We make farm equipment and sell it from a catalogue to spraying contractors and farm co-operatives. They ask for a battery-powered multirotor drone that sprays small, steep or waterlogged fields where a tractor can't go.

1. Carry 10 litres (10 kg) of spray liquid.
2. Run on two packs that our customers already own, 44.4 V together. Each is a 6S, 22.2 V, 16 Ah, 25C lithium polymer pack of 66 x 196 x 68 mm and 1.95 kg, with a QS10 plug.
3. Hover with a full tank on 3.6 kW or less, and fly ten minutes while spraying the tank empty.
4. Cover a swath of at least 4 m from 1.5 m above the crop, at up to 3.5 bar.
5. Weigh no more than 21 kg dry with its packs, so that two people can lift it.
6. Stand ready for take-off on a trailer deck 3 m wide.
7. Fold without tools to fit a van space 1.7 m long, 1.2 m wide and 1.1 m high.
8. If one motor stops with the tank full, the pilot must still be able to land it under control.
9. Take a 100 N downward push from a hand on any rotor mount, and the full take-off weight on one foot on rough ground.
10. Work in rain and spray mist, and stand rinsing after each day. The tank must shut off and drain.
11. A contractor must be able to change a motor or a damaged rotor arm in the field without opening the main body.
12. We plan 100 a year, at a cost of no more than 5,000 euros each in parts and labour, without packs.
13. We are a sheet-metal and machine shop. We have no safe way to cut carbon sheet, and one fitter builds each machine. Special tooling has to pay for itself at this volume.

## Design

**What 29 kg asks for**

With 19 kg dry and 10 kg of liquid, the weight is 285 N. The load cases are:

- hover at 285 N, and 1.8 times that (513 N) for gusts and climbing
- one rotor stopped with a full tank
- 100 N down on a rotor mount
- 285 N on one foot
- 20 N from a hand on the boom's tip

**How many rotors**

| Rotors | One stopped, full tank | Result |
|---|---|---|
| 4 | Three can't balance lift, tilt and yaw | Falls |
| 6 | Balance drives the opposite rotor to zero thrust, so one direction has no control left | Loses |
| 8 | Four at 50 N, the opposite one at 42 N and two at 21 N balance everything | Chosen |

Each rotor gives 80 N at full thrust, 640 N in all. The arms rise 7°, which costs under 1% of the lift.

Eight 584 mm propellers sweep 2.14 m². Ideal hover power is √(285³ / (2 x 1.225 x 2.14)) = 2.1 kW. At 58% overall efficiency that is 3.6 kW.

Per rotor, 450 W x 0.85 at about 3,500 rpm (366 rad/s) is 1.05 N m. The 6215 motor is rated for 1.4 N m. Full thrust takes about 2.4 N m against a peak of 2.6. The bought motor carries its propeller directly on its own bearings. Neighbouring tip circles clear each other by about 34 mm.

**Getting 2.6 m into a van**

Arms that fold sideways lose: the hinges are only 174 mm apart, and an arm is about 630 mm long. Loose plug-in arms leave eight pieces to carry and connect. So the arms fold 80° downward beside the tank, with the propeller blades folded along them.

Thrust presses each arm root on a solid stop in its fork. The lock therefore carries only weight and handling. A screwed sleeve could be left loose, so I use a sprung square bar that latches itself:

- Load: a 100 N push plus the arm's weight gives 62.6 N m. Over 24.5 mm that is 2.6 kN.
- Arm teeth: 2.6 kN x 4.2 mm over 64 mm³ is about 170 MPa.
- Arm tube, 25 x 1 mm: 100 N x 540 mm / 435 mm³ = 124 MPa.

**A boom that folds with its brace**

A plain boom bends about twice as far at the tip as one braced 372 mm out (954³ / (634² x 1,006) = 2.1). The strut's top and the boom's root share one pivot line, so the braced wing swings to the rear like a gate. A detent pin holds it open or folded. A 20 N hand at the tip puts 88 N in the strut (20 x 1,006 / 229).

Six bought nozzles with drip stops span 2.57 m between the outer tips. At 3 bar they need about 3.6 L/min. The diaphragm pump gives 5 L/min when open.

**Tank and legs**

The tank hangs inside two tube hoops, close under the hub, with its funnel floor leading to a sump. Scoops in three sides calm the liquid. Standing level, it fills to the top of the filler pipe's bore, 202 mm above the floor; the air above that can't get out. So 83,500 mm² x 202 mm, less 7 litres under the funnel and plus 0.2 litres in the filler, gives about 10.1 litres.

The hoops are 18 x 3 mm tube. The feet are rubber caps on the skid ends, 214 mm beyond the nearer leg, so the full weight on one foot can put 285 N x 464 / 250 = 529 N on that leg. Beside the saddle this gives 529 N x 206 mm / 460 mm³ = 237 MPa, against a yield of about 276 MPa, without counting the side rails' help; a 2 mm wall would reach 300 MPa. The skid itself reaches 285 N x 214 mm / 296 mm³ = 206 MPa. Welding would soften the tube and need straightening. One bolted tee, used ten times, joins the hoops, rails and skids.

The skids are 694 mm long, so that a 100 N push on the front or rear mount, 474 mm outside the feet, doesn't tip the dry machine: 47 N m against 186 N x 339 mm = 63 N m. With 60 mm less at each end it would tip, at 53 against 52 N m. The longer skids and thicker hoops add 0.43 kg, and hover has no margin, so the eight arm tubes save as much with a 1 mm wall instead of 1.5 mm.

**Hub: metal instead of carbon**

Two carbon plates would save about 0.6 kg, but they would have to be bought cut. The cost limit and the shop decide for 2 mm aluminium, 40 mm apart, with bonded side panels as shear webs.

| Pieces | Material | Process and what it asks |
|---|---|---|
| Hub plates, motor plates | 6061-T6 | Laser; flat, all features through |
| Side panels | 5052-H32, 1.2 mm | Laser and brake; inside radius equal to the sheet |
| Forks, arm roots | 7075-T6 | Milled; slots that a cutter reaches from outside |
| Lock bars | Stainless 420 | Milled, hardened |
| Lock knobs | 7075-T6 | Turned, red anodised |
| Pod clamps, strut brackets | 6061-T6 | Milled |
| Arm, skid, rail and strut tubes | 6061-T6 | Sawn, drilled |
| Boom tubes | 7075-T6 | Sawn, drilled |
| Leg hoops | 6061-T6 | Bent at 2.5 diameters in T4, then aged to T6 |
| Tees | 6061-T6 | Turned, then cross-bored |
| Tank | HDPE | Rotational moulding; even wall, generous radii |
| Electronics cover | ASA | Thermoformed; 5° draft |

Only the tank and the cover need moulds. At 100 a year, a blow mould would cost too much per tank.

**Power and leads**

Hover takes 3,600 / 44.4 = 81 A. Full thrust takes 81 x (80 / 35.6)^1.5 = 273 A for seconds, within the packs' 400 A and the plugs' 300 A peak.

Each arm has its own 40 A fuse, so a short costs one rotor. It must be a type rated for the full packs' 50.4 V, as common blade fuses are made for 32 V. There is no main fuse, because one would stop all eight. Pulling a pack plug is the hard stop, but turning propellers bar the way to it; while they turn, the pilot stops all eight motors by disarming them from the radio.

The arm leads run through 12 mm bores. A loop in the hub gives them 27 mm of slack, and the fold takes 14. Plugs at the pod let an arm come off with the hub shut. Hoses are 8 mm, in push-in fittings or on barbs.

**Building and servicing it**

1. Bolt up the legs and rails; fit the pump and hold the tank in place under the hoops.
2. Build the forks and distribution board on the lower plate, and clamp it to the hoops. The same screws hold the tank's hangers.
3. Fit the boom wings and hoses.
4. Fit the arms, each already carrying its motor.
5. Bond the side panels, close the deck, and fit the cover and packs.
6. Fit the propellers last, with the pack plugs pulled.

**Check against the brief**

| Need | Verdict |
|---|---|
| 10 litres | About 10.1 by size, standing level; to be tested on a moulded tank, as a slightly thicker wall would use up the margin |
| Customers' packs, 44.4 V | Met: 2 x 22.2 V in series on QS10 sockets, strapped on the deck |
| 3.6 kW hover | To be tested; 3.6 kW estimated, no margin; if it takes more, weight must come off |
| Ten minutes | To be tested; even if emptying takes all ten minutes, a mean of 2.7 kW uses 450 of 710 Wh |
| 4 m swath, 3.5 bar | To be tested, with pressure at working flow |
| 21 kg dry | 19 kg estimated; to be weighed |
| 3 m deck | Met: 2.62 m over the boom, 2.19 m over the rotors |
| Van space, no tools | Met: 1.50 x 0.98 x 0.93 m, within 1.7 x 1.2 x 1.1 m |
| One motor out | Static balance holds at 50 of 80 N; control to be tested |
| 100 N on a mount | Met by these sums: the dry machine stands, at 47 against 63 N m, and the arm teeth hold, at about 170 of 500 MPa in 7075, as does the arm tube, at 124 of 276 MPa |
| Weight on one foot | To be tested: the leg reaches up to 237 of 276 MPa, and the 2 mm hub floor carries the saddles; its bending there has to be worked out first |
| Rain and rinsing | Openings are sealed or drained; to be tested. A cock shuts and drains the tank |
| Field repair | Not met: motors and arms come off with the hub shut, but not every repair ends there. When the arm's fuse has blown or the leads in its tube are crushed, the deck must be lifted at a bench, as the fuse is soldered and the leads are plugged in inside the hub. Sealed fuse holders and lead sockets in the side panels, worked from outside, must replace these before release. Their room beside the lead loops, the leads' way from there into the arm and the strength of the cut panels have to be worked out; the model doesn't have them |
| 5,000 euros | Not costed; served by aluminium plates, one tee and two moulds. Parts and labour have to be added up |
| One fitter, tooling that pays | Not shown: a first build must be timed, and both moulds costed over 100 a year |

Weak spots that stay open:

- The end nozzles stand about 190 mm outside the rotor discs, so drift needs checking; if it is too much, they must slide inward.
- Arms fold without a damper and must be lowered by hand; a label has to say so.
- The 1 mm arm tubes bend 1.4 times as far as 1.5 mm ones, about 11 mm at full thrust, and dent sooner. Their vibration needs checking in flight; if they shake, the 1.5 mm wall must return, and its 0.43 kg must be saved elsewhere.
- The lock bar has just under 1 mm of metal between its ramp and its end threads, which must be shortened, with the knobs' studs, to end clear of the ramp.
- The only strainer is in the filler. Its 50 mesh is too coarse for 015 tips, so a 100 mesh one must be added ahead of the nozzles.

design.py (build123d, millimetres) builds the pieces and their assembly, and ends with product, the parts list, where each made piece names the folder of its shop programs. Its other words: bodies: what moves as one, the first standing still; joins: how the copies of a body hold; joints: a tree, each at 0 in the pose drawn; stops: copies that meet at the end of a range; springs: their two ends; cables: drawn only; order: each copy with the way it comes from, and how far; show: about six seconds of the product at work; carries: the load of its use; yearly: how many are made in a year; spec: the ratings, loads, sizes and flows of such a product; drives: what moves each axis; tools: tool points with their payload; balances: it walks, flies, swims or balances. Part 1 of 3:

FILE: design.py
"""Eight-rotor crop sprayer with folding arms, a 10 litre tank and a braced six-nozzle boom."""

import math
from functools import cache

from build123d import *


# Hub
FLOOR_Z = 694  # underside of the lower plate
SKIN, PLATE = 2, 3  # the hub's plates; motor and pump plates
GAP = 40
BAY_Z = FLOOR_Z + SKIN
DECK_Z = BAY_Z + GAP + SKIN
HUB_R, HUB_TIP = 221.5, 22  # reach and half width of the plates' eight tips
PANEL_R, PANEL_T, PANEL_FLANGE, BOND = 209, 1.2, 20, 0.1
TAB_W, TAB_X, TAB_PLAY = 16, 35, 0.3
LAMP, LAMP_AT, LAMP_HOLE, LAMP_FACET = (22, 22, 6), (-25, GAP / 2), 10, 6
COVER_SCREWS = [(x, y) for x in (-35, 35) for y in (-85, 85)]
PUMP_LEAD_AT, GROMMET_HOLE = (-150, 70), 12
DRAINS = [(0, 0), (150, -62), (-150, -62), (150, 62)]
WINDOW_AT, WINDOW = (0, 54), (60, 20)  # leads to the flight controller

# Arm fold; sizes count from the pivot
ARM_COUNT = 8
PIVOT_R, PIVOT_UP, PIVOT_D = 228, 9, 6
DIHEDRAL, FOLD = 7, 80
STOP = 6  # the fork's wall, which takes the thrust
TUBE_UP, LEAD_BORE, ROOT_BUSH = 11, 12, 48
CHANNEL_X, CHANNEL_W, CHANNEL_Z = 2, 14, -6.5  # room for the leads between the stop faces
SLACK_R, SLACK_TURN = 22, 72  # four bends give each lead 27 of slack, and the fold takes 14
FORK_W, FORK_BACK, FORK_NOSE, FORK_EAR, FORK_WALL, FORK_SLOT, FORK_BAY = 41, 40, 13, 40, 8, 31.2, 23
FORK_SCREWS = [(x, y) for x in (-34, -12) for y in (-16, 16)]
FORK_WINDOW_X, FORK_WINDOW_D, FORK_THREAD = -25, 18, 9.5
ROOT_W, ROOT_FACE, ROOT_HEEL, NOTCH_R = 30, 12, 14, 2.6
SLEEVE_D, SLEEVE_END, SOCKET_FLOOR, RIVET_X, RIVET_HOLE = 29, 52, 14, 36, 3.3
LOCK_X, LOCK_UP, LOCK_BAR, LOCK_LIFT, LOCK_BITE, LOCK_RAMP, LOCK_TOE = 3, 27, 8, 4, 3, 30, 3
LOCK_L, LOCK_RELIEF, LOCK_STUD, LOCK_THREAD = FORK_W + 0.4, 3.2, 6.5, 8
KNOB_D, KNOB_H, KNOB_COLLAR, KNOB_NECK, PIVOT_NECK = 14, 6, 12, 4, 4
SPRING_OD, SPRING_WIRE, SPRING_COILS, SPRING_FREE, SPRING_SEAT = 6, 0.6, 20, 23, (23, 29.4)  # the necks that the hooks lie in
SPRING_FITTED = math.hypot(LOCK_X, LOCK_UP) + (PIVOT_NECK + KNOB_NECK) / 2 + SPRING_WIRE  # hook to hook, round the far side of each neck
RUN_FIT, SLIP_FIT = 0.05, 0.1
PIVOT_GROOVE = (FORK_W / 2 + 0.2, FORK_W / 2 + 1)

# Arm and pod; sizes count along the arm
ARM_D, ARM_WALL, MOTOR_X = 25, 1, 592
POD_D, POD_TAIL, POD_W, POD_GAP, POD_FLOOR = 74, 60, 43, 34, 2
POD_CLAMP_X, POD_CLAMP_T, POD_CLAMP_W, POD_SCREW_Y = (-54, -26), 8, 42, 16.5
POD_SPACERS, POD_SPACER_D, SPACER_THREAD = [(27, -17.5), (27, 17.5)], 6, 8
POD_SCREWS = [(x, y) for x in POD_CLAMP_X for y in (-POD_SCREW_Y, POD_SCREW_Y)] + POD_SPACERS
CLAMP_GAP = 1
ARM_L = MOTOR_X - 20 - SOCKET_FLOOR
POD_PIN, POD_PIN_PRESS = (3, 6), 0.02  # sets the pod upright on its tube, and is held by its press fit in the clamp
PHASE_X, PHASE_SLOT, SHAFT_ROOM = 27.5, (22, 9), 15
ESC, ESC_LEDGE, ESC_INLET_X = (30, 58, 14), 9, 5
BULLET, BULLET_Y, BULLET_Z, SIGNAL_Z, BUNG_Z = (5.5, 14, 4), 3, 1.5, 7.5, 3  # sleeve, length, pin: they pass the bushes one by one
MR60 = (20.8, 8.2, 14, 6.5, 3.5)  # three-pole plug: width, height, length, pitch, pin
BLADE_STRAP_X = 500

# Motor, a bought unit; heights count from its mounting face
BASE_D, BASE_H, MOTOR_PCD, BASE_VENT_R, BASE_VENT_D = 50, 6, 32, 19.5, 8
NECK_D, NECK_TOP, SHAFT_D = 24, 29, 8
STATOR_D, STATOR_Z, STACK, SLOTS, POLES, AIR_GAP = 62, 12, 15, 24, 28, 0.3
BELL_D, RING_ID, RING_Z, BELL_Z = 69, 66.6, 8, 32
BELL_RIM, BELL_CROWN, SEAT_Z, SEAT_D, BELL_BOSS = 2, 36, 41, 30, 11
BELL_VENTS, BELL_VENT_R, BELL_VENT_D = 6, 23.5, 12
PILOT_D, PILOT_H, SHAFT_TAIL = 10, 6, 2.5
PROP_HUB, PROP_PCD, PROP_CHEEK, PROP_W = 13, 20, 2.5, 24  # 23 x 8.8 inch propellers
BLADE_PIN_R, BLADE_PIN_D, BLADE_ROOT, BLADE_FOLD = 26, 5, 22, 90
BLADE = [(34, 17, 6.5, 0), (43, 19, 6, 4), (60, 34, 5.5, 15), (82, 47, 5, 20), (110, 50, 4.4, 18), (160, 44, 3.6, 13), (210, 35, 2.8, 10), (255, 25, 2, 8), (280, 16, 1.4, 7), (292, 7, 0.8, 7)]  # radius, chord, thickness, angle
PROP_PHASE = [70, 105, 110, 75, 100, 115, 85, 70]  # each propeller's angle to its arm
PROP_PARKED = [90, 55, 90, 125, 90, 90, 90, 90]  # for folding; two lean aside for the folded wings

# Landing gear
LEG_D, LEG_WALL, HOOP_WALL, LEG_Y, LEG_LEAN, HOOP_X, HOOP_BEND = 18, 1.5, 3, 125, 13, 186, 45
SADDLE_W, SADDLE_T, SADDLE_H, SADDLE_SCREW, SADDLE_X = 38, 14, 12, 14, 128
HOOP_Z = FLOOR_Z - SADDLE_H
SKID_L, FOOT_D, FOOT_L, FOOT_END = 694, 25, 22, 3
SKID_Z, RAIL_Z = FOOT_D / 2, 358
TEE_D, TEE_NECK, TEE_L, TEE_FLOOR, TEE_BOLT, TEE_HOLE = 24, 22, 36, 11, 25, 4.2
MIDDLE_Y = 25

# Boom; each wing swings like a gate about a line parallel to its legs
GATE, WING_RISE, WING_FOLD = 26, 4, 90
LUG_BOX, LUG_W, EAR_T, EAR_R, EAR_ROOT, GATE_HOLE = 24, 18, 6, 19, 2.7, 6.1
WING_PIN_R, WING_PIN_D, WING_PIN_HOLE, WING_PIN_OUT = 13, 5, 5.1, 20
KNUCKLE_D, KNUCKLE_NOSE, KNUCKLE_L, KNUCKLE_FLOOR, KNUCKLE_FLATS, KNUCKLE_STEP, KNUCKLE_BOLT = 20, 8, 52, 23, 15.8, 18, 39
KNUCKLE_SLOT = EAR_T + SLIP_FIT
BOOM_D, BOOM_WALL, BOOM_END = 16, 1, 1006
NOZZLE_X = (69, 510, 996)
COLLAR_X, COLLAR_D, COLLAR_T, COLLAR_PIN, COLLAR_EARS, COLLAR_SCREW, COLLAR_SLIT = 372, 22, 10, 20, 14, 15, 2.5
STRUT_D, STRUT_WALL, LINK_T, LINK_R = 12, 1, 4, 5
EYE_NOSE, EYE_SLOT, EYE_BODY, EYE_SPIGOT, EYE_BOLT = 5, 8, 14, 20, 25
SWIVEL_UP, SWIVEL_D, SWIVEL_H, SWIVEL_PIN, SHOULDER = 298, 12, 15.8, 15, (6, 16)  # shoulder screw 6 x 16, M5
BRACKET_T, BRACKET_POST, BRACKET_W, BRACKET_THREAD = 6, 16, 14, 11.5
NOZZLE_TAIL_Z, NOZZLE_TAIL, NOZZLE_VALVE_Z, NOZZLE_CAP_Z, NOZZLE_TIP_Z, NOZZLE_SCREW_Z, NOZZLE_SLIT = -27, 25, -60, -74, -95, 16, 1.5

# Tank and pump
TANK_W, TANK_CORNER, TANK_TOP, TANK_WALL = 320, 65, 662, 3
SUMP_Z, SUMP_R, FUNNEL = 443, 20, 41.5  # the floor's slope
SCOOP_R, SCOOP_DEPTH = 67, 42
BEAD, BEAD_PITCH, BEAD_Y, BEAD_SLOPE = (220, 34, 5), 72, 18, 30  # stiffen the roof
FILLER_TURN, FILLER_R, FILLER_Z, FILLER_D, FILLER_BEND, FILLER_TOP, FILLER_MOUTH, FILLER_THREAD, NECK_RING = 112.5, 256, 621, 60, 35, 672, 50, 12, 66  # behind the tank
HANGER_REACH, HANGER_FOOT = 30, 4  # its foot lies clear of the hoop, where a spanner reaches the tank screw
SADDLES = [(x, y) for x in (-SADDLE_X, SADDLE_X) for y in (-LEG_Y, LEG_Y)]
HOOP_SCREWS = [(x, y + v) for x, y in SADDLES for v in (SADDLE_SCREW, -SADDLE_SCREW)]
TANK_NUTS = [(x, y - math.copysign(HANGER_REACH, y)) for x, y in SADDLES]
GASKET, GASKET_ROOM = 2, 1.6
NUT_D, NUT_HEAD, NUT_HOLE, NUT_THREAD = 40, 3, 14, 14  # welded bosses, where the walls carry the roof
OUTLET_HOLE, OUTLET_TURN, COCK_D, COCK_Z = 16, -55, 11, -11
VENT_STEM, VENT_R, CAP_TOP = 2.4, 3.5, 4
HANGER_H = HOOP_Z - TANK_TOP - NUT_HEAD
PUMP_X, PUMP_FEET, PUMP_SADDLE_X, PUMP_PLATE = -50, [(x, z) for x in (-28, 28) for z in (-36, 36)], 22, (72, 88)
DAMPER_H, FOOT_T, PUMP_AXIS, PUMP_HEAD, PUMP_INLET_X, PUMP_INLET = 4, 3, 28, 40, 24, 31
HEAD_SCREWS = [(y, z) for y in (-19, 19) for z in (-21, 21)]

# Deck
PACK, PACK_X, PAD_T = (66, 196, 68), 145, 2
STRAP_Y, STRAP_W, STRAP_T = 42, 20, 1.3
BED, BED_X, BED_SCREW_Y, STRAP_WAY, STRAP_UP = (10, 150, 6), 24, 64, (24, 2.5), 3.5  # two rails under each pack
BEDS = [(h * PACK_X + s * BED_X, 0) for h in (1, -1) for s in (1, -1)]
BED_SCREWS = [(x, y) for x, _ in BEDS for y in (-BED_SCREW_Y, BED_SCREW_Y)]
SEAL, SEAL_ROOM = 2, 1.4  # closed-cell foam, free and squeezed
COVER, COVER_R, COVER_FLANGE, COVER_WALL, COVER_DRAFT = (124, 152, 40), 22, (140, 186), 1.4, 5
CONTROLLER, RADIO, RADIO_AT, AERIAL_LEAN = (48, 70, 18), (46, 24, 14), (-12, -42), 10
RADIO_LEAD_AT = (RADIO_AT[0], RADIO_AT[1] - 8)
MAST_Y, MAST_D, PUCK_Z, PUCK_D, PUCK_H = -150, 8, 177, 52, 11
MAST_FOOT_H, MAST_STEM_H, COUPLING_H, GPS_SEAT_H, MAST_SOCKET = 44, 19, 20, 12, 9
COUPLING_D, COUPLING_LIFT, MAST_THREAD, MAST_PITCH = 14, 13.5, 10, 1.5
MAST_PIN_Z, MAST_TONGUE, MAST_FOLD, PUCK_KEY = 69, 3, 90, 12
MAST_SCREWS = [(x, y) for x in (-8, 8) for y in (-8, 8)]
GPS_LEAD_AT, RADIO_LEAD_HOLE = (0, -122), 6
PACK_SOCKETS, PACK_SOCKET_EAR, SOCKET_UP, SOCKET_FLANGE = [(60, 150), (-60, 150)], 23, 16, (56, 28, 5)
MAIN_LEAD, ARM_LEAD = 7.8, 3.5  # 6 AWG and 14 AWG silicone

# Distribution board
BOARD_R, BOARD_T, BOARD_UP, BOARD_SCREW_R = 80, 2, 10, 68
BOARD_SCREWS = [(BOARD_SCREW_R * math.cos(math.radians(a)), BOARD_SCREW_R * math.sin(math.radians(a))) for a in (67.5, 112.5, 247.5, 292.5)]
BOARD_TOP = BAY_Z + BOARD_UP + BOARD_T
QS10, XT60, XT30 = (34, 16, 26, 17, 10), (15.6, 8.2, 16, 7.2, 3.5), (10.2, 5.2, 12, 5, 2)  # plugs: width, height, length, pitch, pin
SOCKET_LEGS = {XT60: (15.4, 2.7), XT30: (14.1, 1.9)}  # board sockets: mouth to legs, hole
INLET_R, INLET_PITCH, INLET_HOLE = 46, 14, 6  # the main leads are soldered in
MOUTH_R, MAIN_TURN, PUMP_TURN, MODULE_TURN, SIGNAL_TURN, SIGNAL_R, SIGNAL_PLUG_R = 84, 22.5, 157.5, 337.5, 202.5, 52, 68
ARM_FUSE_R, ARM_FUSE_H, ARM_FUSE_PITCH, ARM_FUSE_SLOT = 60.5, 13, 9.3, (6, 2)  # ATO blade fuses to ISO 8820-3, soldered in
MODULE, MODULE_R, RECEIVER, RECEIVER_X = (40, 28, 12), 130, (26, 46, 13), 42

# Blind rivets, two in each arm root
RIVET_D = 3.2  # body diameter
RIVET_GRIP = 3.2  # sleeve and tube
RIVET_HEAD = 6.7  # head diameter
RIVET_RIM = 0.45  # thickness of the head's rim, over the sheet
RIVET_CROWN = 1.3  # height of the head over the sheet
RIVET_SINK = 0.0  # depth of the 120 degree countersink, 0 for a dome head
RIVET_BULB = 4.6  # diameter of the set blind end
RIVET_MANDREL = 2  # mandrel diameter

PITCH = {3: 0.5, 4: 0.7, 5: 0.8, 6: 1}
CLEAR = {3: 3.4, 4: 4.5, 5: 5.5}
UP = (Align.CENTER, Align.CENTER, Align.MIN)
DOWN = (Align.CENTER, Align.CENTER, Align.MAX)
X, Y, Z = Vector(1, 0, 0), Vector(0, 1, 0), Vector(0, 0, 1)


def sin(a):
    return math.sin(math.radians(a))


def cos(a):
    return math.cos(math.radians(a))


def tan(a):
    return math.tan(math.radians(a))


def facing(at, way):
    """The place at a point, with its z along way."""
    return Plane(at, z_dir=way).location


def leg_x(z):
    return HOOP_X + (HOOP_Z - z) * tan(LEG_LEAN)


def rod(at, way, d, length, mode=Mode.ADD):
    with Locations(facing(at, way)):
        Cylinder(d / 2, length, align=UP, mode=mode)


def bore(at, way, d, depth):
    rod(at, way, d, depth, Mode.SUBTRACT)


def through(at, way, d, reach=60):
    bore(Vector(at) - Vector(way) * reach, way, d, 2 * reach)


def tapped(at, way, m, depth):
    """A blind thread; its drilled hole runs three pitches on."""
    bore(at, way, m, depth)
    bore(at, way, m - PITCH[m], depth + 3 * PITCH[m])


def lead_in(at, way, d, size=0.4):
    with Locations(facing(at, way)):
        Cone(d / 2 + size, d / 2, size, align=UP, mode=Mode.SUBTRACT)


def block(x, y, z, mode=Mode.ADD):
    """A box between the limits x, y and z."""
    with Locations((sum(x) / 2, sum(y) / 2, sum(z) / 2)):
        Box(abs(x[1] - x[0]), abs(y[1] - y[0]), abs(z[1] - z[0]), mode=mode)


def turned(*points):
    """The half section of a round piece, from (radius, z) corners."""
    return Plane.XZ * Face(Wire.make_polygon([(r, z, 0) for r, z in points]))


# Where things stand
ARMS = [Rot(0, 0, 360 / ARM_COUNT * k) for k in range(ARM_COUNT)]
FACETS = [a * Rot(0, 0, 180 / ARM_COUNT) for a in ARMS]
HINGES = [a * Pos(PIVOT_R, 0, BAY_Z + PIVOT_UP) for a in ARMS]
LOCKS = [h * Pos(LOCK_X, 0, LOCK_UP) for h in HINGES]
SPRINGS = [h * Pos(0, s * sum(SPRING_SEAT) / 2, 0) * Rot(0, math.degrees(math.atan2(LOCK_X, LOCK_UP)), 0) * Pos(0, 0, -(PIVOT_NECK + SPRING_WIRE) / 2) * Rot(0, 0, 180) for h in HINGES for s in (1, -1)]
PANELS = [f * Plane((PANEL_R, 0, BAY_Z), x_dir=Y, z_dir=X).location for f in FACETS]
PANEL_TURN = 90 + 180 / ARM_COUNT  # its flanges lie on the forks
PANEL_HALF = (PANEL_R * sin(180 / ARM_COUNT) - FORK_W / 2 - BOND) / cos(180 / ARM_COUNT)
ROOTS = [h * Pos(0, 0, TUBE_UP) * Rot(0, -DIHEDRAL, 0) for h in HINGES]
RIVETS = [r * facing((RIVET_X, s * SLEEVE_D / 2, 0), s * Y) for r in ROOTS for s in (1, -1)]
PODS = [r * Pos(MOTOR_X, 0, 0) for r in ROOTS]
MOTORS = [p * Pos(0, 0, POD_GAP / 2 + PLATE) for p in PODS]
ROTORS = [m * Rot(0, 0, a) for m, a in zip(MOTORS, PROP_PHASE)]
BLADES = [[r * Rot(0, 0, a) * Pos(BLADE_PIN_R, 0, SEAT_Z) for a in (0, 180)] for r in ROTORS]
MOTOR_SCREWS = [(MOTOR_PCD / 2 * cos(a), MOTOR_PCD / 2 * sin(a)) for a in (45, 135, 225, 315)]
SIDES = [Rot(0, 0, 0), Rot(0, 0, 180)]  # right, left
HANDS = [1, -1]  # the way of the tail along each side's y
RAILS = [s * Pos(leg_x(RAIL_Z), 0, RAIL_Z) * Rot(0, -LEG_LEAN, 0) for s in SIDES]
SKIDS = [s * Pos(leg_x(SKID_Z), 0, SKID_Z) * Rot(0, -LEG_LEAN, 0) for s in SIDES]
SKID_TEES = [s * Pos(0, y, 0) * Rot(0, 0, -90) for s in SKIDS for y in (-LEG_Y, LEG_Y)]
RAIL_TEES = [r * Plane((0, y, 0), x_dir=(0, 0, -y), z_dir=(0, -y, 0)).location * Rot(0, 0, 180) for r in RAILS for y in (-LEG_Y, LEG_Y)]
MIDDLE_TEES = [Plane((h * leg_x(RAIL_Z), MIDDLE_Y, RAIL_Z), x_dir=(0, h, 0), z_dir=(-h, 0, 0)).location * Rot(0, 0, 180) for h in HANDS]
TEES = SKID_TEES + RAIL_TEES + MIDDLE_TEES
GATES = [r * Pos(GATE, 0, 0) for r in RAILS]
WING_PINS = [g * Pos(WING_PIN_R, 0, KNUCKLE_FLATS / 2) for g in GATES]
WING_DROP = LEG_LEAN - WING_RISE
WINGS = [g * Rot(0, WING_DROP, 0) for g in GATES]
SWIVELS = [g * Pos(0, 0, SWIVEL_UP) for g in GATES]
NOZZLES = [w * Pos(x, 0, 0) for w in WINGS for x in NOZZLE_X]
STRUT_TOP = (SWIVELS[0] * Pos(SWIVEL_PIN, 0, LINK_R)).position
STRUT_FOOT = (WINGS[0] * Pos(COLLAR_X, 0, COLLAR_PIN)).position
STRUT_SPAN = (STRUT_FOOT - STRUT_TOP).length
STRUT_L = STRUT_SPAN - 2 * EYE_BODY
STRUTS = [s * Plane(STRUT_TOP, x_dir=Y, z_dir=STRUT_FOOT - STRUT_TOP).location for s in SIDES]
EYES = [e for s in STRUTS for e in (s, s * Pos(0, 0, STRUT_SPAN) * Rot(180, 0, 0))]
BRACKET_SEAT = (SWIVELS[0] * Pos(0, 0, SHOULDER[1])).position - Vector(PIVOT_R, 0, FLOOR_Z)
HOOP_STRAIGHT = HOOP_X - HOOP_BEND * tan((90 - LEG_LEAN) / 2)
LEG_L = (HOOP_Z - SKID_Z) / cos(LEG_LEAN) - (HOOP_X - HOOP_STRAIGHT) - TEE_FLOOR
RAIL_L = 2 * (LEG_Y - TEE_FLOOR)
MIDDLE_L = 2 * (leg_x(RAIL_Z) - TEE_FLOOR)
FILLER = Rot(0, 0, FILLER_TURN) * Pos(FILLER_R, 0, FILLER_TOP)
OUTLET = Pos(0, 0, SUMP_Z) * Rot(0, 0, OUTLET_TURN)
PUMP_BACK = Pos(PUMP_X, MIDDLE_Y - SADDLE_H, RAIL_Z) * Rot(90, 0, 0)  # the pump plate's back; z points to the front
PUMP = PUMP_BACK * Pos(0, 0, PLATE + DAMPER_H + PUMP_AXIS) * Rot(-90, 0, 0)
MAST = Pos(0, MAST_Y, DECK_Z)
COUPLING_Z, COUPLING_TURN = MAST_FOOT_H + MAST_STEM_H, 360 * COUPLING_LIFT / MAST_PITCH
KNUCKLE_Z = MAST_PIN_Z + MAST_THREAD / 2 + 0.2
PACK_MOUTHS = [Plane((x, y, DECK_Z + SOCKET_UP), x_dir=Z, z_dir=Y).location for x, y in PACK_SOCKETS]


def mouth(turn, kind):
    return Rot(0, 0, turn) * Pos(MOUTH_R, 0, BOARD_TOP + kind[1] / 2)


ARM_MOUTHS = [mouth(360 / ARM_COUNT * k, XT60) for k in range(ARM_COUNT)]
INLETS = [Rot(0, 0, MAIN_TURN) * Pos(INLET_R, h * INLET_PITCH / 2, BOARD_TOP) for h in (-1, 1)]  # plus, minus
SMALL_MOUTHS = [mouth(PUMP_TURN, XT30), mouth(MODULE_TURN, XT30)]


def hub_outline():
    with BuildSketch() as outline:
        Polygon(*[tuple((a * Pos(HUB_R, y)).position)[:2] for a in ARMS for y in (-HUB_TIP, HUB_TIP)], align=None)
        fillet(outline.vertices(), 6)
        with Locations(*[a * Pos(PIVOT_R + x, y) for a in ARMS for x, y in FORK_SCREWS]):
            Circle(CLEAR[4] / 2, mode=Mode.SUBTRACT)
        with Locations(*COVER_SCREWS):
            Circle(CLEAR[3] / 2, mode=Mode.SUBTRACT)
    return outline.sketch


def make_lower_plate():
    with BuildPart() as plate:
        extrude(hub_outline(), amount=SKIN)
        with BuildSketch():
            with Locations(*[f * Pos(PANEL_R - PANEL_T / 2, y) for f in FACETS for y in (-TAB_X, TAB_X)]):
                SlotCenterToCenter(TAB_W + TAB_PLAY, PANEL_T + TAB_PLAY, rotation=90)
        extrude(amount=SKIN, mode=Mode.SUBTRACT)
        with Locations(*HOOP_SCREWS):
            Hole(CLEAR[4] / 2)
        with Locations(*BOARD_SCREWS):
            Hole(CLEAR[3] / 2)
        with Locations(*DRAINS):
            Hole(CLEAR[4] / 2)
        with Locations(PUMP_LEAD_AT):
            Hole(GROMMET_HOLE / 2)
    return plate.part


def socket_opening():
    with BuildSketch() as opening:
        RectangleRounded(QS10[0] + 1, QS10[1] + 1, 1)
        with Locations((-PACK_SOCKET_EAR, 0), (PACK_SOCKET_EAR, 0)):
            Circle(CLEAR[3] / 2)
    return opening.sketch


def make_upper_plate():
    """A screw head, gasket or grommet shuts each of its openings."""
    with BuildPart() as plate:
        extrude(hub_outline(), amount=SKIN)
        opening = socket_opening()
        with BuildSketch():
            with Locations(WINDOW_AT):
                SlotOverall(*WINDOW)
            with Locations(*PACK_SOCKETS):
                add(opening)
            with Locations(*BED_SCREWS, *[(x, MAST_Y + y) for x, y in MAST_SCREWS]):
                Circle(CLEAR[3] / 2)
            with Locations(GPS_LEAD_AT):
                Circle(GROMMET_HOLE / 2)
        extrude(amount=SKIN, mode=Mode.SUBTRACT)
    return plate.part


def make_side_panel():
    """A shear web, bonded to the fork at each end and into the lower plate."""
    along, inward = Vector(cos(PANEL_TURN), -sin(PANEL_TURN)), Vector(-sin(PANEL_TURN), -cos(PANEL_TURN))
    outer, inner = Vector(PANEL_HALF, 0), Vector(PANEL_HALF - PANEL_T * tan(PANEL_TURN / 2), -PANEL_T)
    right = [outer, outer + along * PANEL_FLANGE, outer + along * PANEL_FLANGE + inward * PANEL_T, inner]
    with BuildPart() as panel:
        with BuildSketch(Plane.XZ) as plan:
            Polygon(*[(-p.X, p.Y) for p in right], *[(p.X, p.Y) for p in right[::-1]], align=None)
            fillet(plan.vertices().group_by(Axis.Y)[-2], PANEL_T)
            fillet(plan.vertices().group_by(Axis.Y)[-1], 2 * PANEL_T)
        extrude(amount=-(GAP - TAB_PLAY))
        for x in (-TAB_X, TAB_X):
            block((x - TAB_W / 2, x + TAB_W / 2), (-SKIN, 0), (-PANEL_T, 0))
    return panel.part


def make_lamp_panel():
    with BuildPart() as panel:
        add(make_side_panel())
        bore((*LAMP_AT, 0), -Z, LAMP_HOLE, PANEL_T)
    return panel.part


def make_status_lamp():
    with BuildPart() as lamp:
        add(case(LAMP))
        rod((0, 0, 0), -Z, LAMP_HOLE - 0.3, 4)
    return lamp.part


def make_hinge_fork():
    height = (-PIVOT_UP, GAP - PIVOT_UP)
    with BuildPart() as fork:
        block((-FORK_BACK, FORK_NOSE), (-FORK_W / 2, FORK_W / 2), (-PIVOT_UP, FORK_EAR))
        fillet(fork.edges().filter_by(Axis.Y).group_by(Axis.X)[-1], 5)
        block((-FORK_BACK, -STOP), (-FORK_W / 2, FORK_W / 2), (height[1], FORK_EAR), Mode.SUBTRACT)
        block((-STOP, FORK_NOSE), (-FORK_SLOT / 2, FORK_SLOT / 2), (-PIVOT_UP, FORK_EAR), Mode.SUBTRACT)
        block((-FORK_BACK, -STOP - FORK_WALL), (-FORK_BAY / 2, FORK_BAY / 2), height, Mode.SUBTRACT)
        through((0, 0, TUBE_UP), X, LEAD_BORE)
        through((FORK_WINDOW_X, 0, TUBE_UP), Y, FORK_WINDOW_D)
        through((0, 0, 0), Y, PIVOT_D)
        lead_in((0, -FORK_W / 2, 0), Y, PIVOT_D)
        with BuildSketch(Plane.XZ):
            with Locations((LOCK_X, LOCK_UP + LOCK_LIFT / 2)):
                Rectangle(LOCK_BAR + SLIP_FIT, LOCK_BAR + LOCK_LIFT)  # guides the lock pin
                with GridLocations(LOCK_BAR + SLIP_FIT - LOCK_RELIEF, LOCK_BAR + LOCK_LIFT, 2, 2):
                    Circle(LOCK_RELIEF / 2)
        extrude(amount=FORK_W, both=True, mode=Mode.SUBTRACT)
        for x, y in FORK_SCREWS:
            tapped((x, y, height[0]), Z, 4, FORK_THREAD)
            tapped((x, y, height[1]), -Z, 4, FORK_THREAD)
    return fork.part


def on_root(x, z):
    """A point given level from the pivot, as the arm sees it."""
    return x * cos(DIHEDRAL) + (z - TUBE_UP) * sin(DIHEDRAL), (z - TUBE_UP) * cos(DIHEDRAL) - x * sin(DIHEDRAL)


def make_arm_root():
    """The back face stops on the fork when the arm is open, the heel when it is folded. Two teeth stand behind the lock pin."""
    corner = (-STOP, -STOP * tan(FOLD / 2))
    heel = (corner[0] + ROOT_HEEL * sin(FOLD), corner[1] - ROOT_HEEL * cos(FOLD))
    half, under = SLEEVE_D / 2 + 1.5, LOCK_UP - LOCK_BAR / 2
    tooth, front, crest, floor = LOCK_X - LOCK_BAR / 2 - SLIP_FIT, LOCK_X + LOCK_BAR / 2 + 0.6, under + LOCK_BITE, under - NOTCH_R - SLIP_FIT
    notch = [on_root(front, floor), on_root(tooth, floor)]
    with BuildPart() as root:
        with BuildSketch(Plane.XZ) as side:
            Polygon(on_root(*corner), on_root(*heel), (ROOT_FACE, -half), (ROOT_FACE, half), on_root(front, LOCK_UP + 1), *notch,
                    on_root(tooth, crest), on_root(1.5 - STOP, crest), on_root(-STOP, crest - 1), align=None)
            for point, r in ((on_root(*corner), 8), (notch[0], NOTCH_R), (notch[1], NOTCH_R)):
                fillet(side.vertices().sort_by_distance((*point, 0))[0], r)
        extrude(amount=ROOT_W / 2, both=True)
        with BuildSketch(Plane.YZ.offset(CHANNEL_X)):
            with Locations((0, CHANNEL_Z + ROOT_W / 2)):
                RectangleRounded(CHANNEL_W, ROOT_W, 3.5)
        extrude(amount=-ROOT_W, mode=Mode.SUBTRACT)
        u, w = on_root(0, 0)
        through((u, 0, w), Y, PIVOT_D)
        lead_in((u, -ROOT_W / 2, w), Y, PIVOT_D)
        rod((ROOT_FACE, 0, 0), X, SLEEVE_D, SLEEVE_END - ROOT_FACE)
        bore((SOCKET_FLOOR, 0, 0), X, ARM_D + SLIP_FIT, SLEEVE_END)
        lead_in((SLEEVE_END, 0, 0), -X, ARM_D + SLIP_FIT)
        through((0, 0, 0), X, LEAD_BORE)
        through((RIVET_X, 0, 0), Y, RIVET_HOLE)
    return root.part


def pivot_pin_section():
    """Each end has a neck for a lock spring."""
    r, end, (near, far), (inner, outer), neck = (PIVOT_D - RUN_FIT) / 2, FORK_W / 2, PIVOT_GROOVE, SPRING_SEAT, PIVOT_NECK / 2
    tip = outer + 1.6
    return [(0, -tip), (r - 0.5, -tip), (r, 0.5 - tip), (r, -outer), (neck, -outer), (neck, -inner), (4.1, -inner), (4.5, 0.4 - inner), (4.5, -end),
            (r, -end), (r, near), (2.5, near), (2.5, far), (r, far), (r, inner), (neck, inner), (neck, outer), (r, outer), (r, tip - 0.5), (r - 0.5, tip), (0, tip)]


def make_pivot_pin():
    with BuildPart() as pin:
        revolve(turned(*pivot_pin_section()), Axis.Z)  # groove for an E-clip DIN 6799 5
    return pin.part


def make_lock_pin():
    """A square bar across the fork. The rising arm's teeth lift it by the ramp, and it drops in front of them."""
    half, toe = LOCK_BAR / 2, LOCK_TOE - LOCK_BAR / 2
    with BuildPart() as pin:
        Box(LOCK_BAR, LOCK_L, LOCK_BAR)
        with BuildSketch(Plane.XZ):
            Polygon((toe, -half), (half, -half), (half, (half - toe) * tan(LOCK_RAMP) - half), align=None)
        extrude(amount=FORK_SLOT / 2 - 0.2, both=True, mode=Mode.SUBTRACT)
        for h in HANDS:
            tapped((0, h * LOCK_L / 2, 0), -h * Y, 4, LOCK_THREAD)
    return pin.part


def lock_cap_section():
    (inner, outer), relief = (y - LOCK_L / 2 for y in SPRING_SEAT), 1.1
    return [(0, -LOCK_STUD), (1.5, -LOCK_STUD), (2, 0.5 - LOCK_STUD), (2, -relief), (1.5, -relief), (1.5, 0), (KNOB_COLLAR / 2, 0), (KNOB_COLLAR / 2, inner),
            (KNOB_NECK / 2, inner), (KNOB_NECK / 2, outer), (KNOB_D / 2, outer), (KNOB_D / 2, outer + KNOB_H), (0, outer + KNOB_H)]


def make_lock_cap():
    """A knob at each end of the lock pin; its neck takes the spring's hook."""
    with BuildPart() as cap:
        revolve(turned(*lock_cap_section()), Axis.Z)
    return cap.part


def make_lock_spring():
    """A hook at each end springs over its neck, with its mouth toward the hub."""
    with BuildPart() as spring:
        Cylinder(SPRING_OD / 2, SPRING_FITTED, align=UP)
        Hole(SPRING_OD / 2 - SPRING_WIRE)
        with BuildSketch(Plane.XZ):
            for neck, z in ((PIVOT_NECK, (PIVOT_NECK + SPRING_WIRE) / 2), (KNOB_NECK, SPRING_FITTED - (KNOB_NECK + SPRING_WIRE) / 2)):
                with Locations((SPRING_OD / 2, z)):
                    SlotCenterToCenter(SPRING_OD, neck)  # the hook's eye
        extrude(amount=SPRING_OD, both=True, mode=Mode.SUBTRACT)
    return spring.part


def tube(d, wall, start, end, holes, one_wall=()):
    """A tube along z; holes, right through or in one wall: (z, direction, diameter)."""
    with BuildPart() as part:
        with BuildSketch(Plane.XY.offset(start)):
            Circle(d / 2)
            Circle(d / 2 - wall, mode=Mode.SUBTRACT)
        extrude(amount=end - start)
        for z, way, size in holes:
            through((0, 0, z), way, size)
        for z, way, size in one_wall:
            bore((0, 0, z), way, size, d)
    return part.part


TUBES = {
    "arm": (ARM_D, ARM_WALL, SOCKET_FLOOR, SOCKET_FLOOR + ARM_L, [(RIVET_X, Y, RIVET_HOLE)], [(MOTOR_X + POD_CLAMP_X[0], -X, POD_PIN[0] + SLIP_FIT)]),
    "skid": (LEG_D, LEG_WALL, -SKID_L / 2, SKID_L / 2, [(z, X, 4.2) for z in (-LEG_Y, LEG_Y)]),
    "rail": (LEG_D, LEG_WALL, -RAIL_L / 2, RAIL_L / 2, [(0, Y, 4.2)] + [hole for h in HANDS for hole in ((h * (LEG_Y - TEE_BOLT), X, 4.2), (h * MIDDLE_Y, Vector(sin(LEG_LEAN), cos(LEG_LEAN), 0), 4.2))]),
    "middle": (LEG_D, LEG_WALL, -MIDDLE_L / 2, MIDDLE_L / 2, [(h * (leg_x(RAIL_Z) - TEE_BOLT), X, 4.2) for h in HANDS]),
    "boom": (BOOM_D, BOOM_WALL, KNUCKLE_FLOOR, BOOM_END, [(KNUCKLE_BOLT, X, 3.2)]),
    "strut": (STRUT_D, STRUT_WALL, EYE_BODY, EYE_BODY + STRUT_L, [(z, X, 3.2) for z in (EYE_BOLT, STRUT_SPAN - EYE_BOLT)]),
}


def make_arm_tube():
    return tube(*TUBES["arm"])


def make_skid():
    return tube(*TUBES["skid"])


def make_side_rail():
    return tube(*TUBES["rail"])


def make_middle_tube():
    return tube(*TUBES["middle"])


def make_boom_tube():
    return tube(*TUBES["boom"])


def make_strut():
    return tube(*TUBES["strut"])


# Motor pod
def pod_outline():
    with BuildSketch() as outline:
        Circle(POD_D / 2)
        Rectangle(POD_TAIL, POD_W, align=(Align.MAX, Align.CENTER))
        fillet(outline.vertices().group_by(Axis.X)[1], 15)
        fillet(outline.vertices().group_by(Axis.X)[0], 3)
        with Locations(*POD_SCREWS):
            Circle(CLEAR[3] / 2, mode=Mode.SUBTRACT)
    return outline.sketch


def make_motor_plate():
    with BuildPart() as plate:
        extrude(pod_outline(), amount=PLATE)
        Hole(SHAFT_ROOM / 2)
        with Locations(*MOTOR_SCREWS):
            Hole(CLEAR[4] / 2)
        with PolarLocations(BASE_VENT_R, 3, 90, 270):
            Hole(BASE_VENT_D / 2)  # under the motor's vents
        with BuildSketch():
            with Locations((PHASE_X, 0)):
                RectangleRounded(*PHASE_SLOT, 1.5, rotation=90)  # passes the motor's plug
        extrude(amount=PLATE, mode=Mode.SUBTRACT)
    return plate.part


def make_pod_floor():
    """Also the speed controller's heat sink."""
    with BuildPart() as plate:
        extrude(pod_outline(), amount=POD_FLOOR)
        with BuildSketch():
            with Locations((sum(POD_CLAMP_X) / 2, 0)):
                SlotOverall(22, 10, rotation=90)  # air and rain pass here
        extrude(amount=POD_FLOOR, mode=Mode.SUBTRACT)
    return plate.part


def half_clamp(thick, width, height, d, screw_y, hole):
    """Half of a split clamp, on the +z side of a tube along x."""
    with BuildPart() as half:
        block((-thick / 2, thick / 2), (-width / 2, width / 2), (CLAMP_GAP / 2, height))
        through((0, 0, 0), X, d)
        with Locations((0, -screw_y), (0, screw_y)):
            Hole(hole / 2)
    return half.part


def make_upper_clamp():
    with BuildPart() as clamp:
        add(half_clamp(POD_CLAMP_T, POD_CLAMP_W, POD_GAP / 2, ARM_D, POD_SCREW_Y, 3))
        Hole((POD_PIN[0] - POD_PIN_PRESS) / 2)
    return clamp.part


def make_pod_pin():
    """ISO 2338."""
    with BuildPart() as pin:
        Cylinder(POD_PIN[0] / 2, POD_PIN[1], align=UP)
        chamfer(pin.edges().filter_by(GeomType.CIRCLE), 0.3)
    return pin.part


def make_lower_clamp():
    return half_clamp(POD_CLAMP_T, POD_CLAMP_W, POD_GAP / 2, ARM_D, POD_SCREW_Y, CLEAR[3])


def make_pod_spacer():
    with BuildPart() as spacer:
        Cylinder(POD_SPACER_D / 2, POD_GAP, align=UP)
        chamfer(spacer.edges().filter_by(GeomType.CIRCLE), 0.3)
        tapped((0, 0, 0), Z, 3, SPACER_THREAD)
        tapped((0, 0, POD_GAP), -Z, 3, SPACER_THREAD)
    return spacer.part


def make_speed_controller():
    with BuildPart() as esc:
        Box(*ESC, align=UP)
        fillet(esc.edges().filter_by(Axis.Z), 3)
        with Locations((0, 0, ESC[2])):
            with GridLocations(4, 0, 6, 1):
                Box(2, ESC[1], 3, align=DOWN, mode=Mode.SUBTRACT)
        block((ESC[0] / 2, PHASE_X + 5), (-12, 12), (0, ESC_LEDGE))  # socket for the motor
        for y in (-MR60[3], 0, MR60[3]):
            bore((PHASE_X, y, ESC_LEDGE), -Z, MR60[4], 7.5)
        with Locations((ESC_INLET_X, 0, POD_GAP / 2)):
            block((0, ESC[0] / 2 - ESC_INLET_X), (-8, 8), (ESC[2] - 3 - POD_GAP / 2, SIGNAL_Z + 4))  # inlet: a pin for plus, a socket for minus
            rod((0, BULLET_Y, BULLET_Z), -X, BULLET[2] + 0.04, 7)
            bore((0, -BULLET_Y, BULLET_Z), X, BULLET[2], 7.5)
            bore((0, 0, SIGNAL_Z), X, 2.5, 7.5)
    return esc.part


def bullet(d, length, pin):
    """A plug in its sleeve, which points to +x."""
    with BuildPart() as part:
        rod((0, 0, 0), -X, d, length)
        rod((0, 0, 0), X, pin + 0.04, 7)
    return part.part


def make_plus_plug():
    with BuildPart() as part:
        rod((0, 0, 0), -X, *BULLET[:2])
        bore((0, 0, 0), -X, BULLET[2], 7.5)
    return part.part


def make_motor_plug():
    with BuildPart() as part:
        extrude(plug_shell(MR60), amount=MR60[2])
        for y in (-MR60[3], 0, MR60[3]):
            rod((0, y, 0), -X, MR60[4] + 0.04, 7)
    return part.part


def make_blade_strap():
    """Wound on the arm in flight; undone, it ties the folded blades to the arm."""
    return washer(ARM_D - 0.1, ARM_D + 2.5, 12)


# Motor: its bearings stay undrawn
def make_stator():
    with BuildPart() as stator:
        Cylinder(BASE_D / 2, BASE_H, align=UP)
        with Locations(*MOTOR_SCREWS):
            Hole(4 / 2)
        with PolarLocations(BASE_VENT_R, 4):
            Hole(BASE_VENT_D / 2)
        Cylinder(NECK_D / 2, NECK_TOP, align=UP)
        with BuildSketch(Plane.XY.offset(STATOR_Z)):
            Circle(23)
            with PolarLocations(17.5, 8):
                Circle(3, mode=Mode.SUBTRACT)
            with PolarLocations(STATOR_D / 2 - 1, SLOTS):
                Rectangle(2, 6.4)  # tooth tips
            Circle(STATOR_D / 2, mode=Mode.INTERSECT)
        extrude(amount=STACK)
        with Locations((0, 0, STATOR_Z + STACK / 2)):
            with PolarLocations(26, SLOTS):
                Box(7, 5.2, STACK + 7)  # coils
        Hole((SHAFT_D + RUN_FIT) / 2)
    return stator.part


def make_motor_bell():
    r, shaft, pilot, boss, top = BELL_D / 2, SHAFT_D / 2, (PILOT_D - RUN_FIT) / 2, NECK_TOP + RUN_FIT, SEAT_Z + PILOT_H
    with BuildPart() as bell:
        revolve(turned((0, -SHAFT_TAIL), (shaft, -SHAFT_TAIL), (shaft, -0.8), (6, -0.8), (6, -RUN_FIT), (shaft, -RUN_FIT), (shaft, boss), (BELL_BOSS / 2, boss), (BELL_BOSS / 2, BELL_Z),
                       (RING_ID / 2, BELL_Z), (RING_ID / 2, RING_Z), (r, RING_Z), (r, BELL_Z + BELL_RIM - 0.6), (r - 1, BELL_Z + BELL_RIM), (SEAT_D / 2, BELL_CROWN),
                       (SEAT_D / 2, SEAT_Z), (pilot, SEAT_Z), (pilot, top - 0.5), (pilot - 0.5, top), (0, top)), Axis.Z)
        with PolarLocations(BELL_VENT_R, BELL_VENTS, 30):
            Hole(BELL_VENT_D / 2)
        with Locations((-PROP_PCD / 2, 0), (PROP_PCD / 2, 0)):
            Hole(4 / 2)
        with BuildSketch(Plane.XY.offset(STATOR_Z)):
            with PolarLocations(STATOR_D / 2 + AIR_GAP, POLES):
                Rectangle(2.4, 5.6, align=(Align.MIN, Align.CENTER))  # magnets
        extrude(amount=STACK)
    return bell.part


def aerofoil(radius, chord, thick, angle, hand):
    """A blade's section, with its nose toward hand * y."""
    stations = [0, 0.03, 0.12, 0.3, 0.55, 0.8, 1]
    swell = [0, 0.45, 0.83, 1, 0.85, 0.47, 0.12]

    def point(s, side, t):
        u, w = (0.4 - s) * chord, side * t * thick / 2 + 0.008 * angle * chord * s * (1 - s)
        return Vector(radius - BLADE_PIN_R, hand * (u * cos(angle) - w * sin(angle)), PROP_HUB / 2 + u * sin(angle) + w * cos(angle))

    skin = [point(s, 1, t) for s, t in zip(stations, swell)][::-1] + [point(s, -1, t) for s, t in zip(stations, swell)][1:]
    return Face(Wire([Edge.make_spline(skin, parameters=list(range(len(skin)))), Edge.make_line(skin[-1], skin[0])]))


# Folding propeller, a bought unit
def propeller_blade(hand):
    """Round its bolt; the flanks of its root stop it on the hub."""
    foil = Solid.make_loft([aerofoil(*row, hand).outer_wire() for row in BLADE])
    with BuildPart() as blade:
        with BuildSketch(Plane.XY.offset(PROP_CHEEK)):
            Circle(BLADE_ROOT / 2 - 0.5)
            with Locations((8, 0)):
                Rectangle(10, BLADE_ROOT)
        extrude(amount=PROP_HUB - 2 * PROP_CHEEK)
        add(foil)
        Hole((BLADE_PIN_D + RUN_FIT) / 2)
    return blade.part


@cache
def make_propeller_hub():
    with BuildPart() as hub:
        with BuildSketch():
            SlotCenterToCenter(2 * BLADE_PIN_R, PROP_W)
        extrude(amount=PROP_HUB)
        for h in HANDS:
            block((h * (BLADE_PIN_R - BLADE_ROOT / 2), h * 2 * BLADE_PIN_R), (-PROP_W, PROP_W), (PROP_CHEEK, PROP_HUB - PROP_CHEEK), Mode.SUBTRACT)
            with Locations((h * BLADE_PIN_R, 0, 0)):
                Cylinder(BLADE_PIN_D / 2, PROP_HUB, align=UP)  # the blade's bolt, which sets its friction
                Cylinder(4, 3, align=DOWN)
                rod((0, 0, PROP_HUB), Z, 8.5, 2.5)
        Hole(PILOT_D / 2)
        with Locations((-PROP_PCD / 2, 0), (PROP_PCD / 2, 0)):
            Hole(4.2 / 2)
    return hub.part


# Landing gear
def hoop_holes():
    """Bolt holes: for the rail tees on the neutral axis, where a landing bends the legs most, and for the skid tees."""
    foot = SKID_Z + TEE_BOLT * cos(LEG_LEAN)
    return [(Vector(h * leg_x(z), 0, z - HOOP_Z), way) for h in HANDS for z, way in ((RAIL_Z, Y), (foot, Vector(h * cos(LEG_LEAN), 0, sin(LEG_LEAN))))]


def hoop_foot():
    z = SKID_Z + TEE_FLOOR * cos(LEG_LEAN)
    return leg_x(z), z - HOOP_Z


def make_leg_hoop():
    x, z = hoop_foot()
    with BuildPart() as hoop:
        with BuildLine(Plane.XZ) as path:
            FilletPolyline((-x, z), (-HOOP_X, 0), (HOOP_X, 0), (x, z), radius=HOOP_BEND)
        with BuildSketch(Plane((-x, 0, z), z_dir=(sin(LEG_LEAN), 0, cos(LEG_LEAN)))):
            Circle(LEG_D / 2)
            Circle(LEG_D / 2 - HOOP_WALL, mode=Mode.SUBTRACT)
        sweep(path=path.line)
        for at, way in hoop_holes():
            through(at, way, 4.2, LEG_D)
    return hoop.part


def make_saddle():
    return half_clamp(SADDLE_T, SADDLE_W, SADDLE_H, LEG_D, SADDLE_SCREW, CLEAR[4])


def make_tank_hanger():
    with BuildPart() as hanger:
        add(half_clamp(SADDLE_T, SADDLE_W, HANGER_H, LEG_D, SADDLE_SCREW, 4))
        block((-SADDLE_T / 2, SADDLE_T / 2), (SADDLE_W / 2, HANGER_REACH + 7), (HANGER_H - HANGER_FOOT, HANGER_H))
        fillet(hanger.edges().filter_by(Axis.X).sort_by_distance((0, SADDLE_W / 2, HANGER_H - HANGER_FOOT))[0], 5.5)
        with Locations((0, HANGER_REACH)):
            Hole(CLEAR[5] / 2)
    return hanger.part


def make_tube_tee():
    """One tube runs through its ball, the other ends in its socket."""
    with BuildPart() as tee:
        with BuildSketch(Plane.XZ):
            with BuildLine():
                nose = RadiusArc((0, -TEE_D / 2), (TEE_D / 2, 0), -TEE_D / 2)
                Polyline(nose @ 1, (TEE_D / 2, TEE_L - 5), (TEE_NECK / 2, TEE_L), (0, TEE_L), nose @ 0)
            make_face()
        revolve(axis=Axis.Z)
        bore((0, 0, TEE_FLOOR), Z, LEG_D + SLIP_FIT, TEE_L)
        lead_in((0, 0, TEE_L), -Z, LEG_D + SLIP_FIT)
        through((0, 0, 0), X, LEG_D + SLIP_FIT)
        through((0, 0, 0), Z, TEE_HOLE, TEE_L)  # takes the leg's bolt, or drains
        for z in (0, TEE_BOLT):
            through((0, 0, z), Y, TEE_HOLE)
    return tee.part


def make_skid_cap():
    with BuildPart() as cap:
        with Locations((0, 0, FOOT_END)):
            Cylinder(FOOT_D / 2, FOOT_L, align=DOWN)
        fillet(cap.edges().group_by(Axis.Z)[-1], 4)
        bore((0, 0, 0), -Z, LEG_D - 0.5, FOOT_L)
    return cap.part


# Boom
def make_boom_lug():
    """The ear's two square sides stop the wing, open and folded, and a hole at each takes the wing pin. Turned over, it serves the other side."""
    with BuildPart() as lug:
        Box(LUG_BOX, LUG_W, LUG_BOX)
        fillet(lug.edges().filter_by(Axis.Y), 6)
        block((LUG_BOX / 2, GATE), (-LUG_W / 2, LUG_W / 2), (-EAR_T / 2, EAR_T / 2))
        fillet(lug.edges().filter_by(Axis.Y).filter_by(lambda e: abs(e.center().X - LUG_BOX / 2) + abs(abs(e.center().Z) - EAR_T / 2) < 0.01), EAR_ROOT)
        with BuildSketch() as ear:
            with Locations((LUG_BOX / 2 + 3, -LUG_W / 2)):
                Rectangle(GATE + EAR_R - LUG_BOX / 2 - 3, EAR_R + LUG_W / 2, align=Align.MIN)
            fillet(ear.vertices().sort_by_distance((GATE + EAR_R, EAR_R, 0))[0], EAR_R)
        extrude(amount=EAR_T / 2, both=True)
        through((0, 0, 0), Y, LEG_D + SLIP_FIT)
        through((0, 0, 0), Z, 4.2)
        through((GATE, 0, 0), Z, GATE_HOLE)
        for a in (0, WING_FOLD):
            through((GATE + WING_PIN_R * cos(a), WING_PIN_R * sin(a), 0), Z, WING_PIN_HOLE)
    return lug.part


def make_wing_pin():
    """A detent pin with its pull ring; its ball is drawn pressed in"""
    r, tip = WING_PIN_D / 2, -SHOULDER[1] - 6
    with BuildPart() as pin:
        revolve(turned((0, tip), (r - 0.75, tip), (r, tip + 0.75), (r, 0), (4, 0), (4, 2), (r, 2), (r, 10), (0, 10)), Axis.Z)
        with Locations(facing((0, 0, 17), X)):
            Torus(10, 0.75)
    return pin.part


KNUCKLE_GATE = Rot(0, 90 + WING_DROP, 0).inverse()  # the gate's frame, seen from the knuckle


def make_boom_knuckle():
    with BuildPart() as knuckle:
        rod((0, 0, -KNUCKLE_NOSE), Z, KNUCKLE_D, KNUCKLE_NOSE + KNUCKLE_L)
        chamfer(knuckle.edges().group_by(Axis.Z)[-1], 1)
        chamfer(knuckle.edges().group_by(Axis.Z)[0], 2)
        bore((0, 0, KNUCKLE_FLOOR), Z, BOOM_D + SLIP_FIT, KNUCKLE_L)
        through((0, 0, KNUCKLE_BOLT), X, 3.2)
        with Locations(KNUCKLE_GATE):
            block((-20, EAR_R), (-15, 15), (-KNUCKLE_SLOT / 2, KNUCKLE_SLOT / 2), Mode.SUBTRACT)
            for h in HANDS:
                block((-20, KNUCKLE_STEP), (-15, 15), (h * KNUCKLE_FLATS / 2, h * 20), Mode.SUBTRACT)
            through((0, 0, 0), Z, GATE_HOLE)
            through((WING_PIN_R, 0, 0), Z, WING_PIN_HOLE)
    return knuckle.part


def make_strut_bracket():
    nose, seat = HUB_R - PIVOT_R, BRACKET_SEAT
    with BuildPart() as bracket:
        block((-FORK_BACK, nose), (-FORK_W / 2, FORK_W / 2), (-BRACKET_T, 0))
        fillet(bracket.edges().filter_by(Axis.Z), 3)
        with BuildSketch(Plane.XZ):
            Polygon((nose, 0), (nose - BRACKET_POST, 0), *[(x, seat.Z + (x - seat.X) * tan(LEG_LEAN)) for x in (nose - BRACKET_POST, nose)], align=None)
        extrude(amount=BRACKET_W / 2, both=True)
        with Locations(*FORK_SCREWS):
            Hole(CLEAR[4] / 2)
        tapped(seat, (-sin(LEG_LEAN), 0, cos(LEG_LEAN)), 5, BRACKET_THREAD)
    return bracket.part


def make_strut_swivel():
    with BuildPart() as swivel:
        Cylinder(SWIVEL_D / 2, SWIVEL_H, align=UP)
        with BuildSketch(Plane.XZ):
            with Locations((SWIVEL_PIN, LINK_R)):
                Circle(LINK_R)
            Rectangle(SWIVEL_PIN, 2 * LINK_R, align=Align.MIN)
        extrude(amount=(LINK_T - SLIP_FIT) / 2, both=True)
        Hole((SHOULDER[0] + SLIP_FIT) / 2)
        through((SWIVEL_PIN, 0, LINK_R), Y, 4.1)
    return swivel.part

def strut_eye_section():
    r, end = STRUT_D / 2 - STRUT_WALL - SLIP_FIT, EYE_BODY + EYE_SPIGOT
    return [(0, -EYE_NOSE), (STRUT_D / 2 - 1.5, -EYE_NOSE), (STRUT_D / 2, -EYE_NOSE + 1.5), (STRUT_D / 2, EYE_BODY), (r, EYE_BODY), (r, end - 0.6), (r - 0.6, end), (0, end)]


def make_strut_eye():
    with BuildPart() as eye:
        revolve(turned(*strut_eye_section()), Axis.Z)
        block((-LINK_T / 2, LINK_T / 2), (-STRUT_D, STRUT_D), (-EYE_NOSE, EYE_SLOT), Mode.SUBTRACT)
        through((0, 0, 0), X, 4.1)
        through((0, 0, EYE_BOLT), X, 3.2)
    return eye.part


def make_strut_collar():
    with BuildPart() as collar:
        with BuildSketch(Plane.YZ) as face:
            Circle(COLLAR_D / 2)
            Rectangle(COLLAR_EARS, COLLAR_SCREW + 4, align=(Align.CENTER, Align.MAX))
            fillet(face.vertices().group_by(Axis.Y)[1], 2.5)
        extrude(amount=COLLAR_T / 2, both=True)
        with BuildSketch(Plane.XZ):
            with Locations((0, COLLAR_PIN)):
                Circle(LINK_R)
            Rectangle(COLLAR_T, COLLAR_PIN, align=(Align.CENTER, Align.MIN))
        extrude(amount=(LINK_T - SLIP_FIT) / 2, both=True)
        through((0, 0, 0), X, BOOM_D)
        block((-COLLAR_T, COLLAR_T), (-COLLAR_SLIT / 2, COLLAR_SLIT / 2), (-COLLAR_D, 0), Mode.SUBTRACT)
        through((0, 0, COLLAR_PIN), Y, 4.1)
        bore((0, 0, -COLLAR_SCREW), Y, 3, COLLAR_EARS)
        bore((0, 0, -COLLAR_SCREW), -Y, CLEAR[3], COLLAR_EARS)
    return collar.part


def make_boom_plug():
    with BuildPart() as plug:
        Cylinder(BOOM_D / 2 + 1.5, 2.5, align=UP)
        fillet(plug.edges().group_by(Axis.Z)[-1], 1.2)
        Cylinder(BOOM_D / 2 - BOOM_WALL + 0.25, 10, align=DOWN)
        bore((0, 0, 0), -Z, BOOM_D - 6, 10)
    return plug.part


# Nozzle, a bought unit
def make_nozzle_body():
    with BuildPart() as body:
        rod((-7, 0, 0), X, BOOM_D + 7, 14)
        block((-5, 5), (-6, 6), (0, NOZZLE_SCREW_Z + 6))
        fillet(body.edges().filter_by(Axis.Y).group_by(Axis.Z)[-1], 3)
        rod((0, 0, 0), -Z, 12, -NOZZLE_TAIL_Z)
        rod((0, 0, NOZZLE_TAIL_Z + 8), -Z, 16, NOZZLE_TAIL_Z + 8 - NOZZLE_CAP_Z + 10)
        rod((-14, 0, NOZZLE_TAIL_Z), X, 12, 28)
        for h in HANDS:
            with Locations(facing((0, 0, NOZZLE_TAIL_Z), h * X)):
                Cylinder(3, NOZZLE_TAIL - 5, align=UP)
            with Locations(facing((h * (NOZZLE_TAIL - 5), 0, NOZZLE_TAIL_Z), h * X)):
                Cone(3.4, 2.6, 5, align=UP)  # barb for 8 x 5 hose
        rod((0, 0, NOZZLE_VALVE_Z), -X, 14, 32)
        through((0, 0, 0), X, BOOM_D)
        block((-8, 8), (-NOZZLE_SLIT / 2, NOZZLE_SLIT / 2), (0, 30), Mode.SUBTRACT)
        bore((0, 0, NOZZLE_SCREW_Z), Y, 3, 8)
        bore((0, 0, NOZZLE_SCREW_Z), -Y, CLEAR[3], 8)
        through((0, 0, NOZZLE_TAIL_Z), X, 4)
        bore((0, 0, NOZZLE_TAIL_Z), -Z, 5, 70)
        bore((0, 0, NOZZLE_VALVE_Z), -X, 4.5, 32)
    return body.part


def make_drip_stop():
    with BuildPart() as cap:
        Cylinder(13, 20, align=UP)
        fillet(cap.edges().group_by(Axis.Z)[-1], 4)
        with PolarLocations(13.6, 12):
            Cylinder(1.4, 15, align=UP, mode=Mode.SUBTRACT)
        bore((0, 0, 0), Z, 14, 9)
        bore((0, 0, 0), Z, 11, 14)  # room of the diaphragm and its spring
    return cap.part


def make_nozzle_cap():
    height = NOZZLE_CAP_Z - NOZZLE_TIP_Z
    with BuildPart() as cap:
        revolve(turned((0, 0), (7, 0), (11, 6), (11, height), (0, height)), Axis.Z)
        with BuildSketch(Plane.XY.offset(7)):
            SlotOverall(4, 3.5)
            SlotOverall(30, 4, rotation=90)  # finger wings
        extrude(amount=height - 9)
        bore((0, 0, height), -Z, 16, 10)
        bore((0, 0, height), -Z, 13, 13)
        Hole(9 / 2)
    return cap.part


def make_spray_tip():
    with BuildPart() as tip:
        revolve(turned((0, -6), (2.5, -6), (4.5, -4), (4.5, 8), (6.5, 8), (6.5, 11), (0, 11)), Axis.Z)
        bore((0, 0, 11), -Z, 5, 14)
        Hole(0.5)
        block((-5, 5), (-0.5, 0.5), (-6, -4.5), Mode.SUBTRACT)  # the fan's slot
    return tip.part


def make_blanking_cap():
    with BuildPart() as cap:
        Cylinder(5, 13, align=UP)
        fillet(cap.edges().group_by(Axis.Z)[-1], 2)
        bore((0, 0, 0), Z, 5.4, 10)
    return cap.part


# Tank
@cache
def tank_body(inset=0):
    """The tank's skin, or with an inset the room in it."""
    floor, top, reach = SUMP_Z + inset, TANK_TOP - inset, TANK_W * 0.75
    sump = SUMP_R - inset * tan(FUNNEL / 2)
    with BuildPart() as tank:
        with BuildSketch(Plane.XY.offset(floor)) as plan:
            RectangleRounded(TANK_W - 2 * inset, TANK_W - 2 * inset, TANK_CORNER - inset)
            corners = plan.vertices()
            with PolarLocations(TANK_W / 2 - SCOOP_DEPTH + SCOOP_R, 3, 180, 270):
                Circle(SCOOP_R + inset, mode=Mode.SUBTRACT)  # scoops that calm the liquid
            fillet([v for v in plan.vertices() if min(v.distance_to(c) for c in corners) > 1], 18 - inset)
        extrude(amount=top - floor)
        revolve(turned((0, floor), (sump, floor), (reach, floor + (reach - sump) * tan(FUNNEL)), (reach, top + 9), (0, top + 9)), Axis.Z, mode=Mode.INTERSECT)
        fillet(tank.faces().filter_by(GeomType.CONE).edges().filter_by(lambda e: e.bounding_box().min.Z > floor + 1 and e.geom_type != GeomType.LINE), 9 - inset)
        fillet(tank.edges().group_by(Axis.Z)[0], 9 - inset)
        fillet(tank.faces().sort_by(Axis.Z)[-1].edges(), 11 - inset)
        with BuildSketch(Plane.XY.offset(top)):
            with Locations((0, BEAD_Y)):
                with GridLocations(BEAD_PITCH, 0, 3, 1):
                    SlotOverall(BEAD[0] + 2 * inset * tan(BEAD_SLOPE / 2), BEAD[1] + 2 * inset * tan(BEAD_SLOPE / 2), rotation=90)
        extrude(amount=-BEAD[2], taper=90 - BEAD_SLOPE, mode=Mode.SUBTRACT)
        side = Plane.XZ.rotated((0, 0, FILLER_TURN))
        with BuildLine(side) as path:
            FilletPolyline((TANK_W / 4, FILLER_Z), (FILLER_R, FILLER_Z), (FILLER_R, FILLER_TOP - inset), radius=FILLER_BEND)
        with BuildSketch(Plane(side.from_local_coords((TANK_W / 4, FILLER_Z)), x_dir=Z, z_dir=side.x_dir)):
            Circle(FILLER_D / 2 - inset)
        sweep(path=path.line)
        fillet(tank.edges(Select.NEW).filter_by(lambda e: e.bounding_box().max.Y < TANK_W / 2 + 1), 8 + inset)
    return tank.part
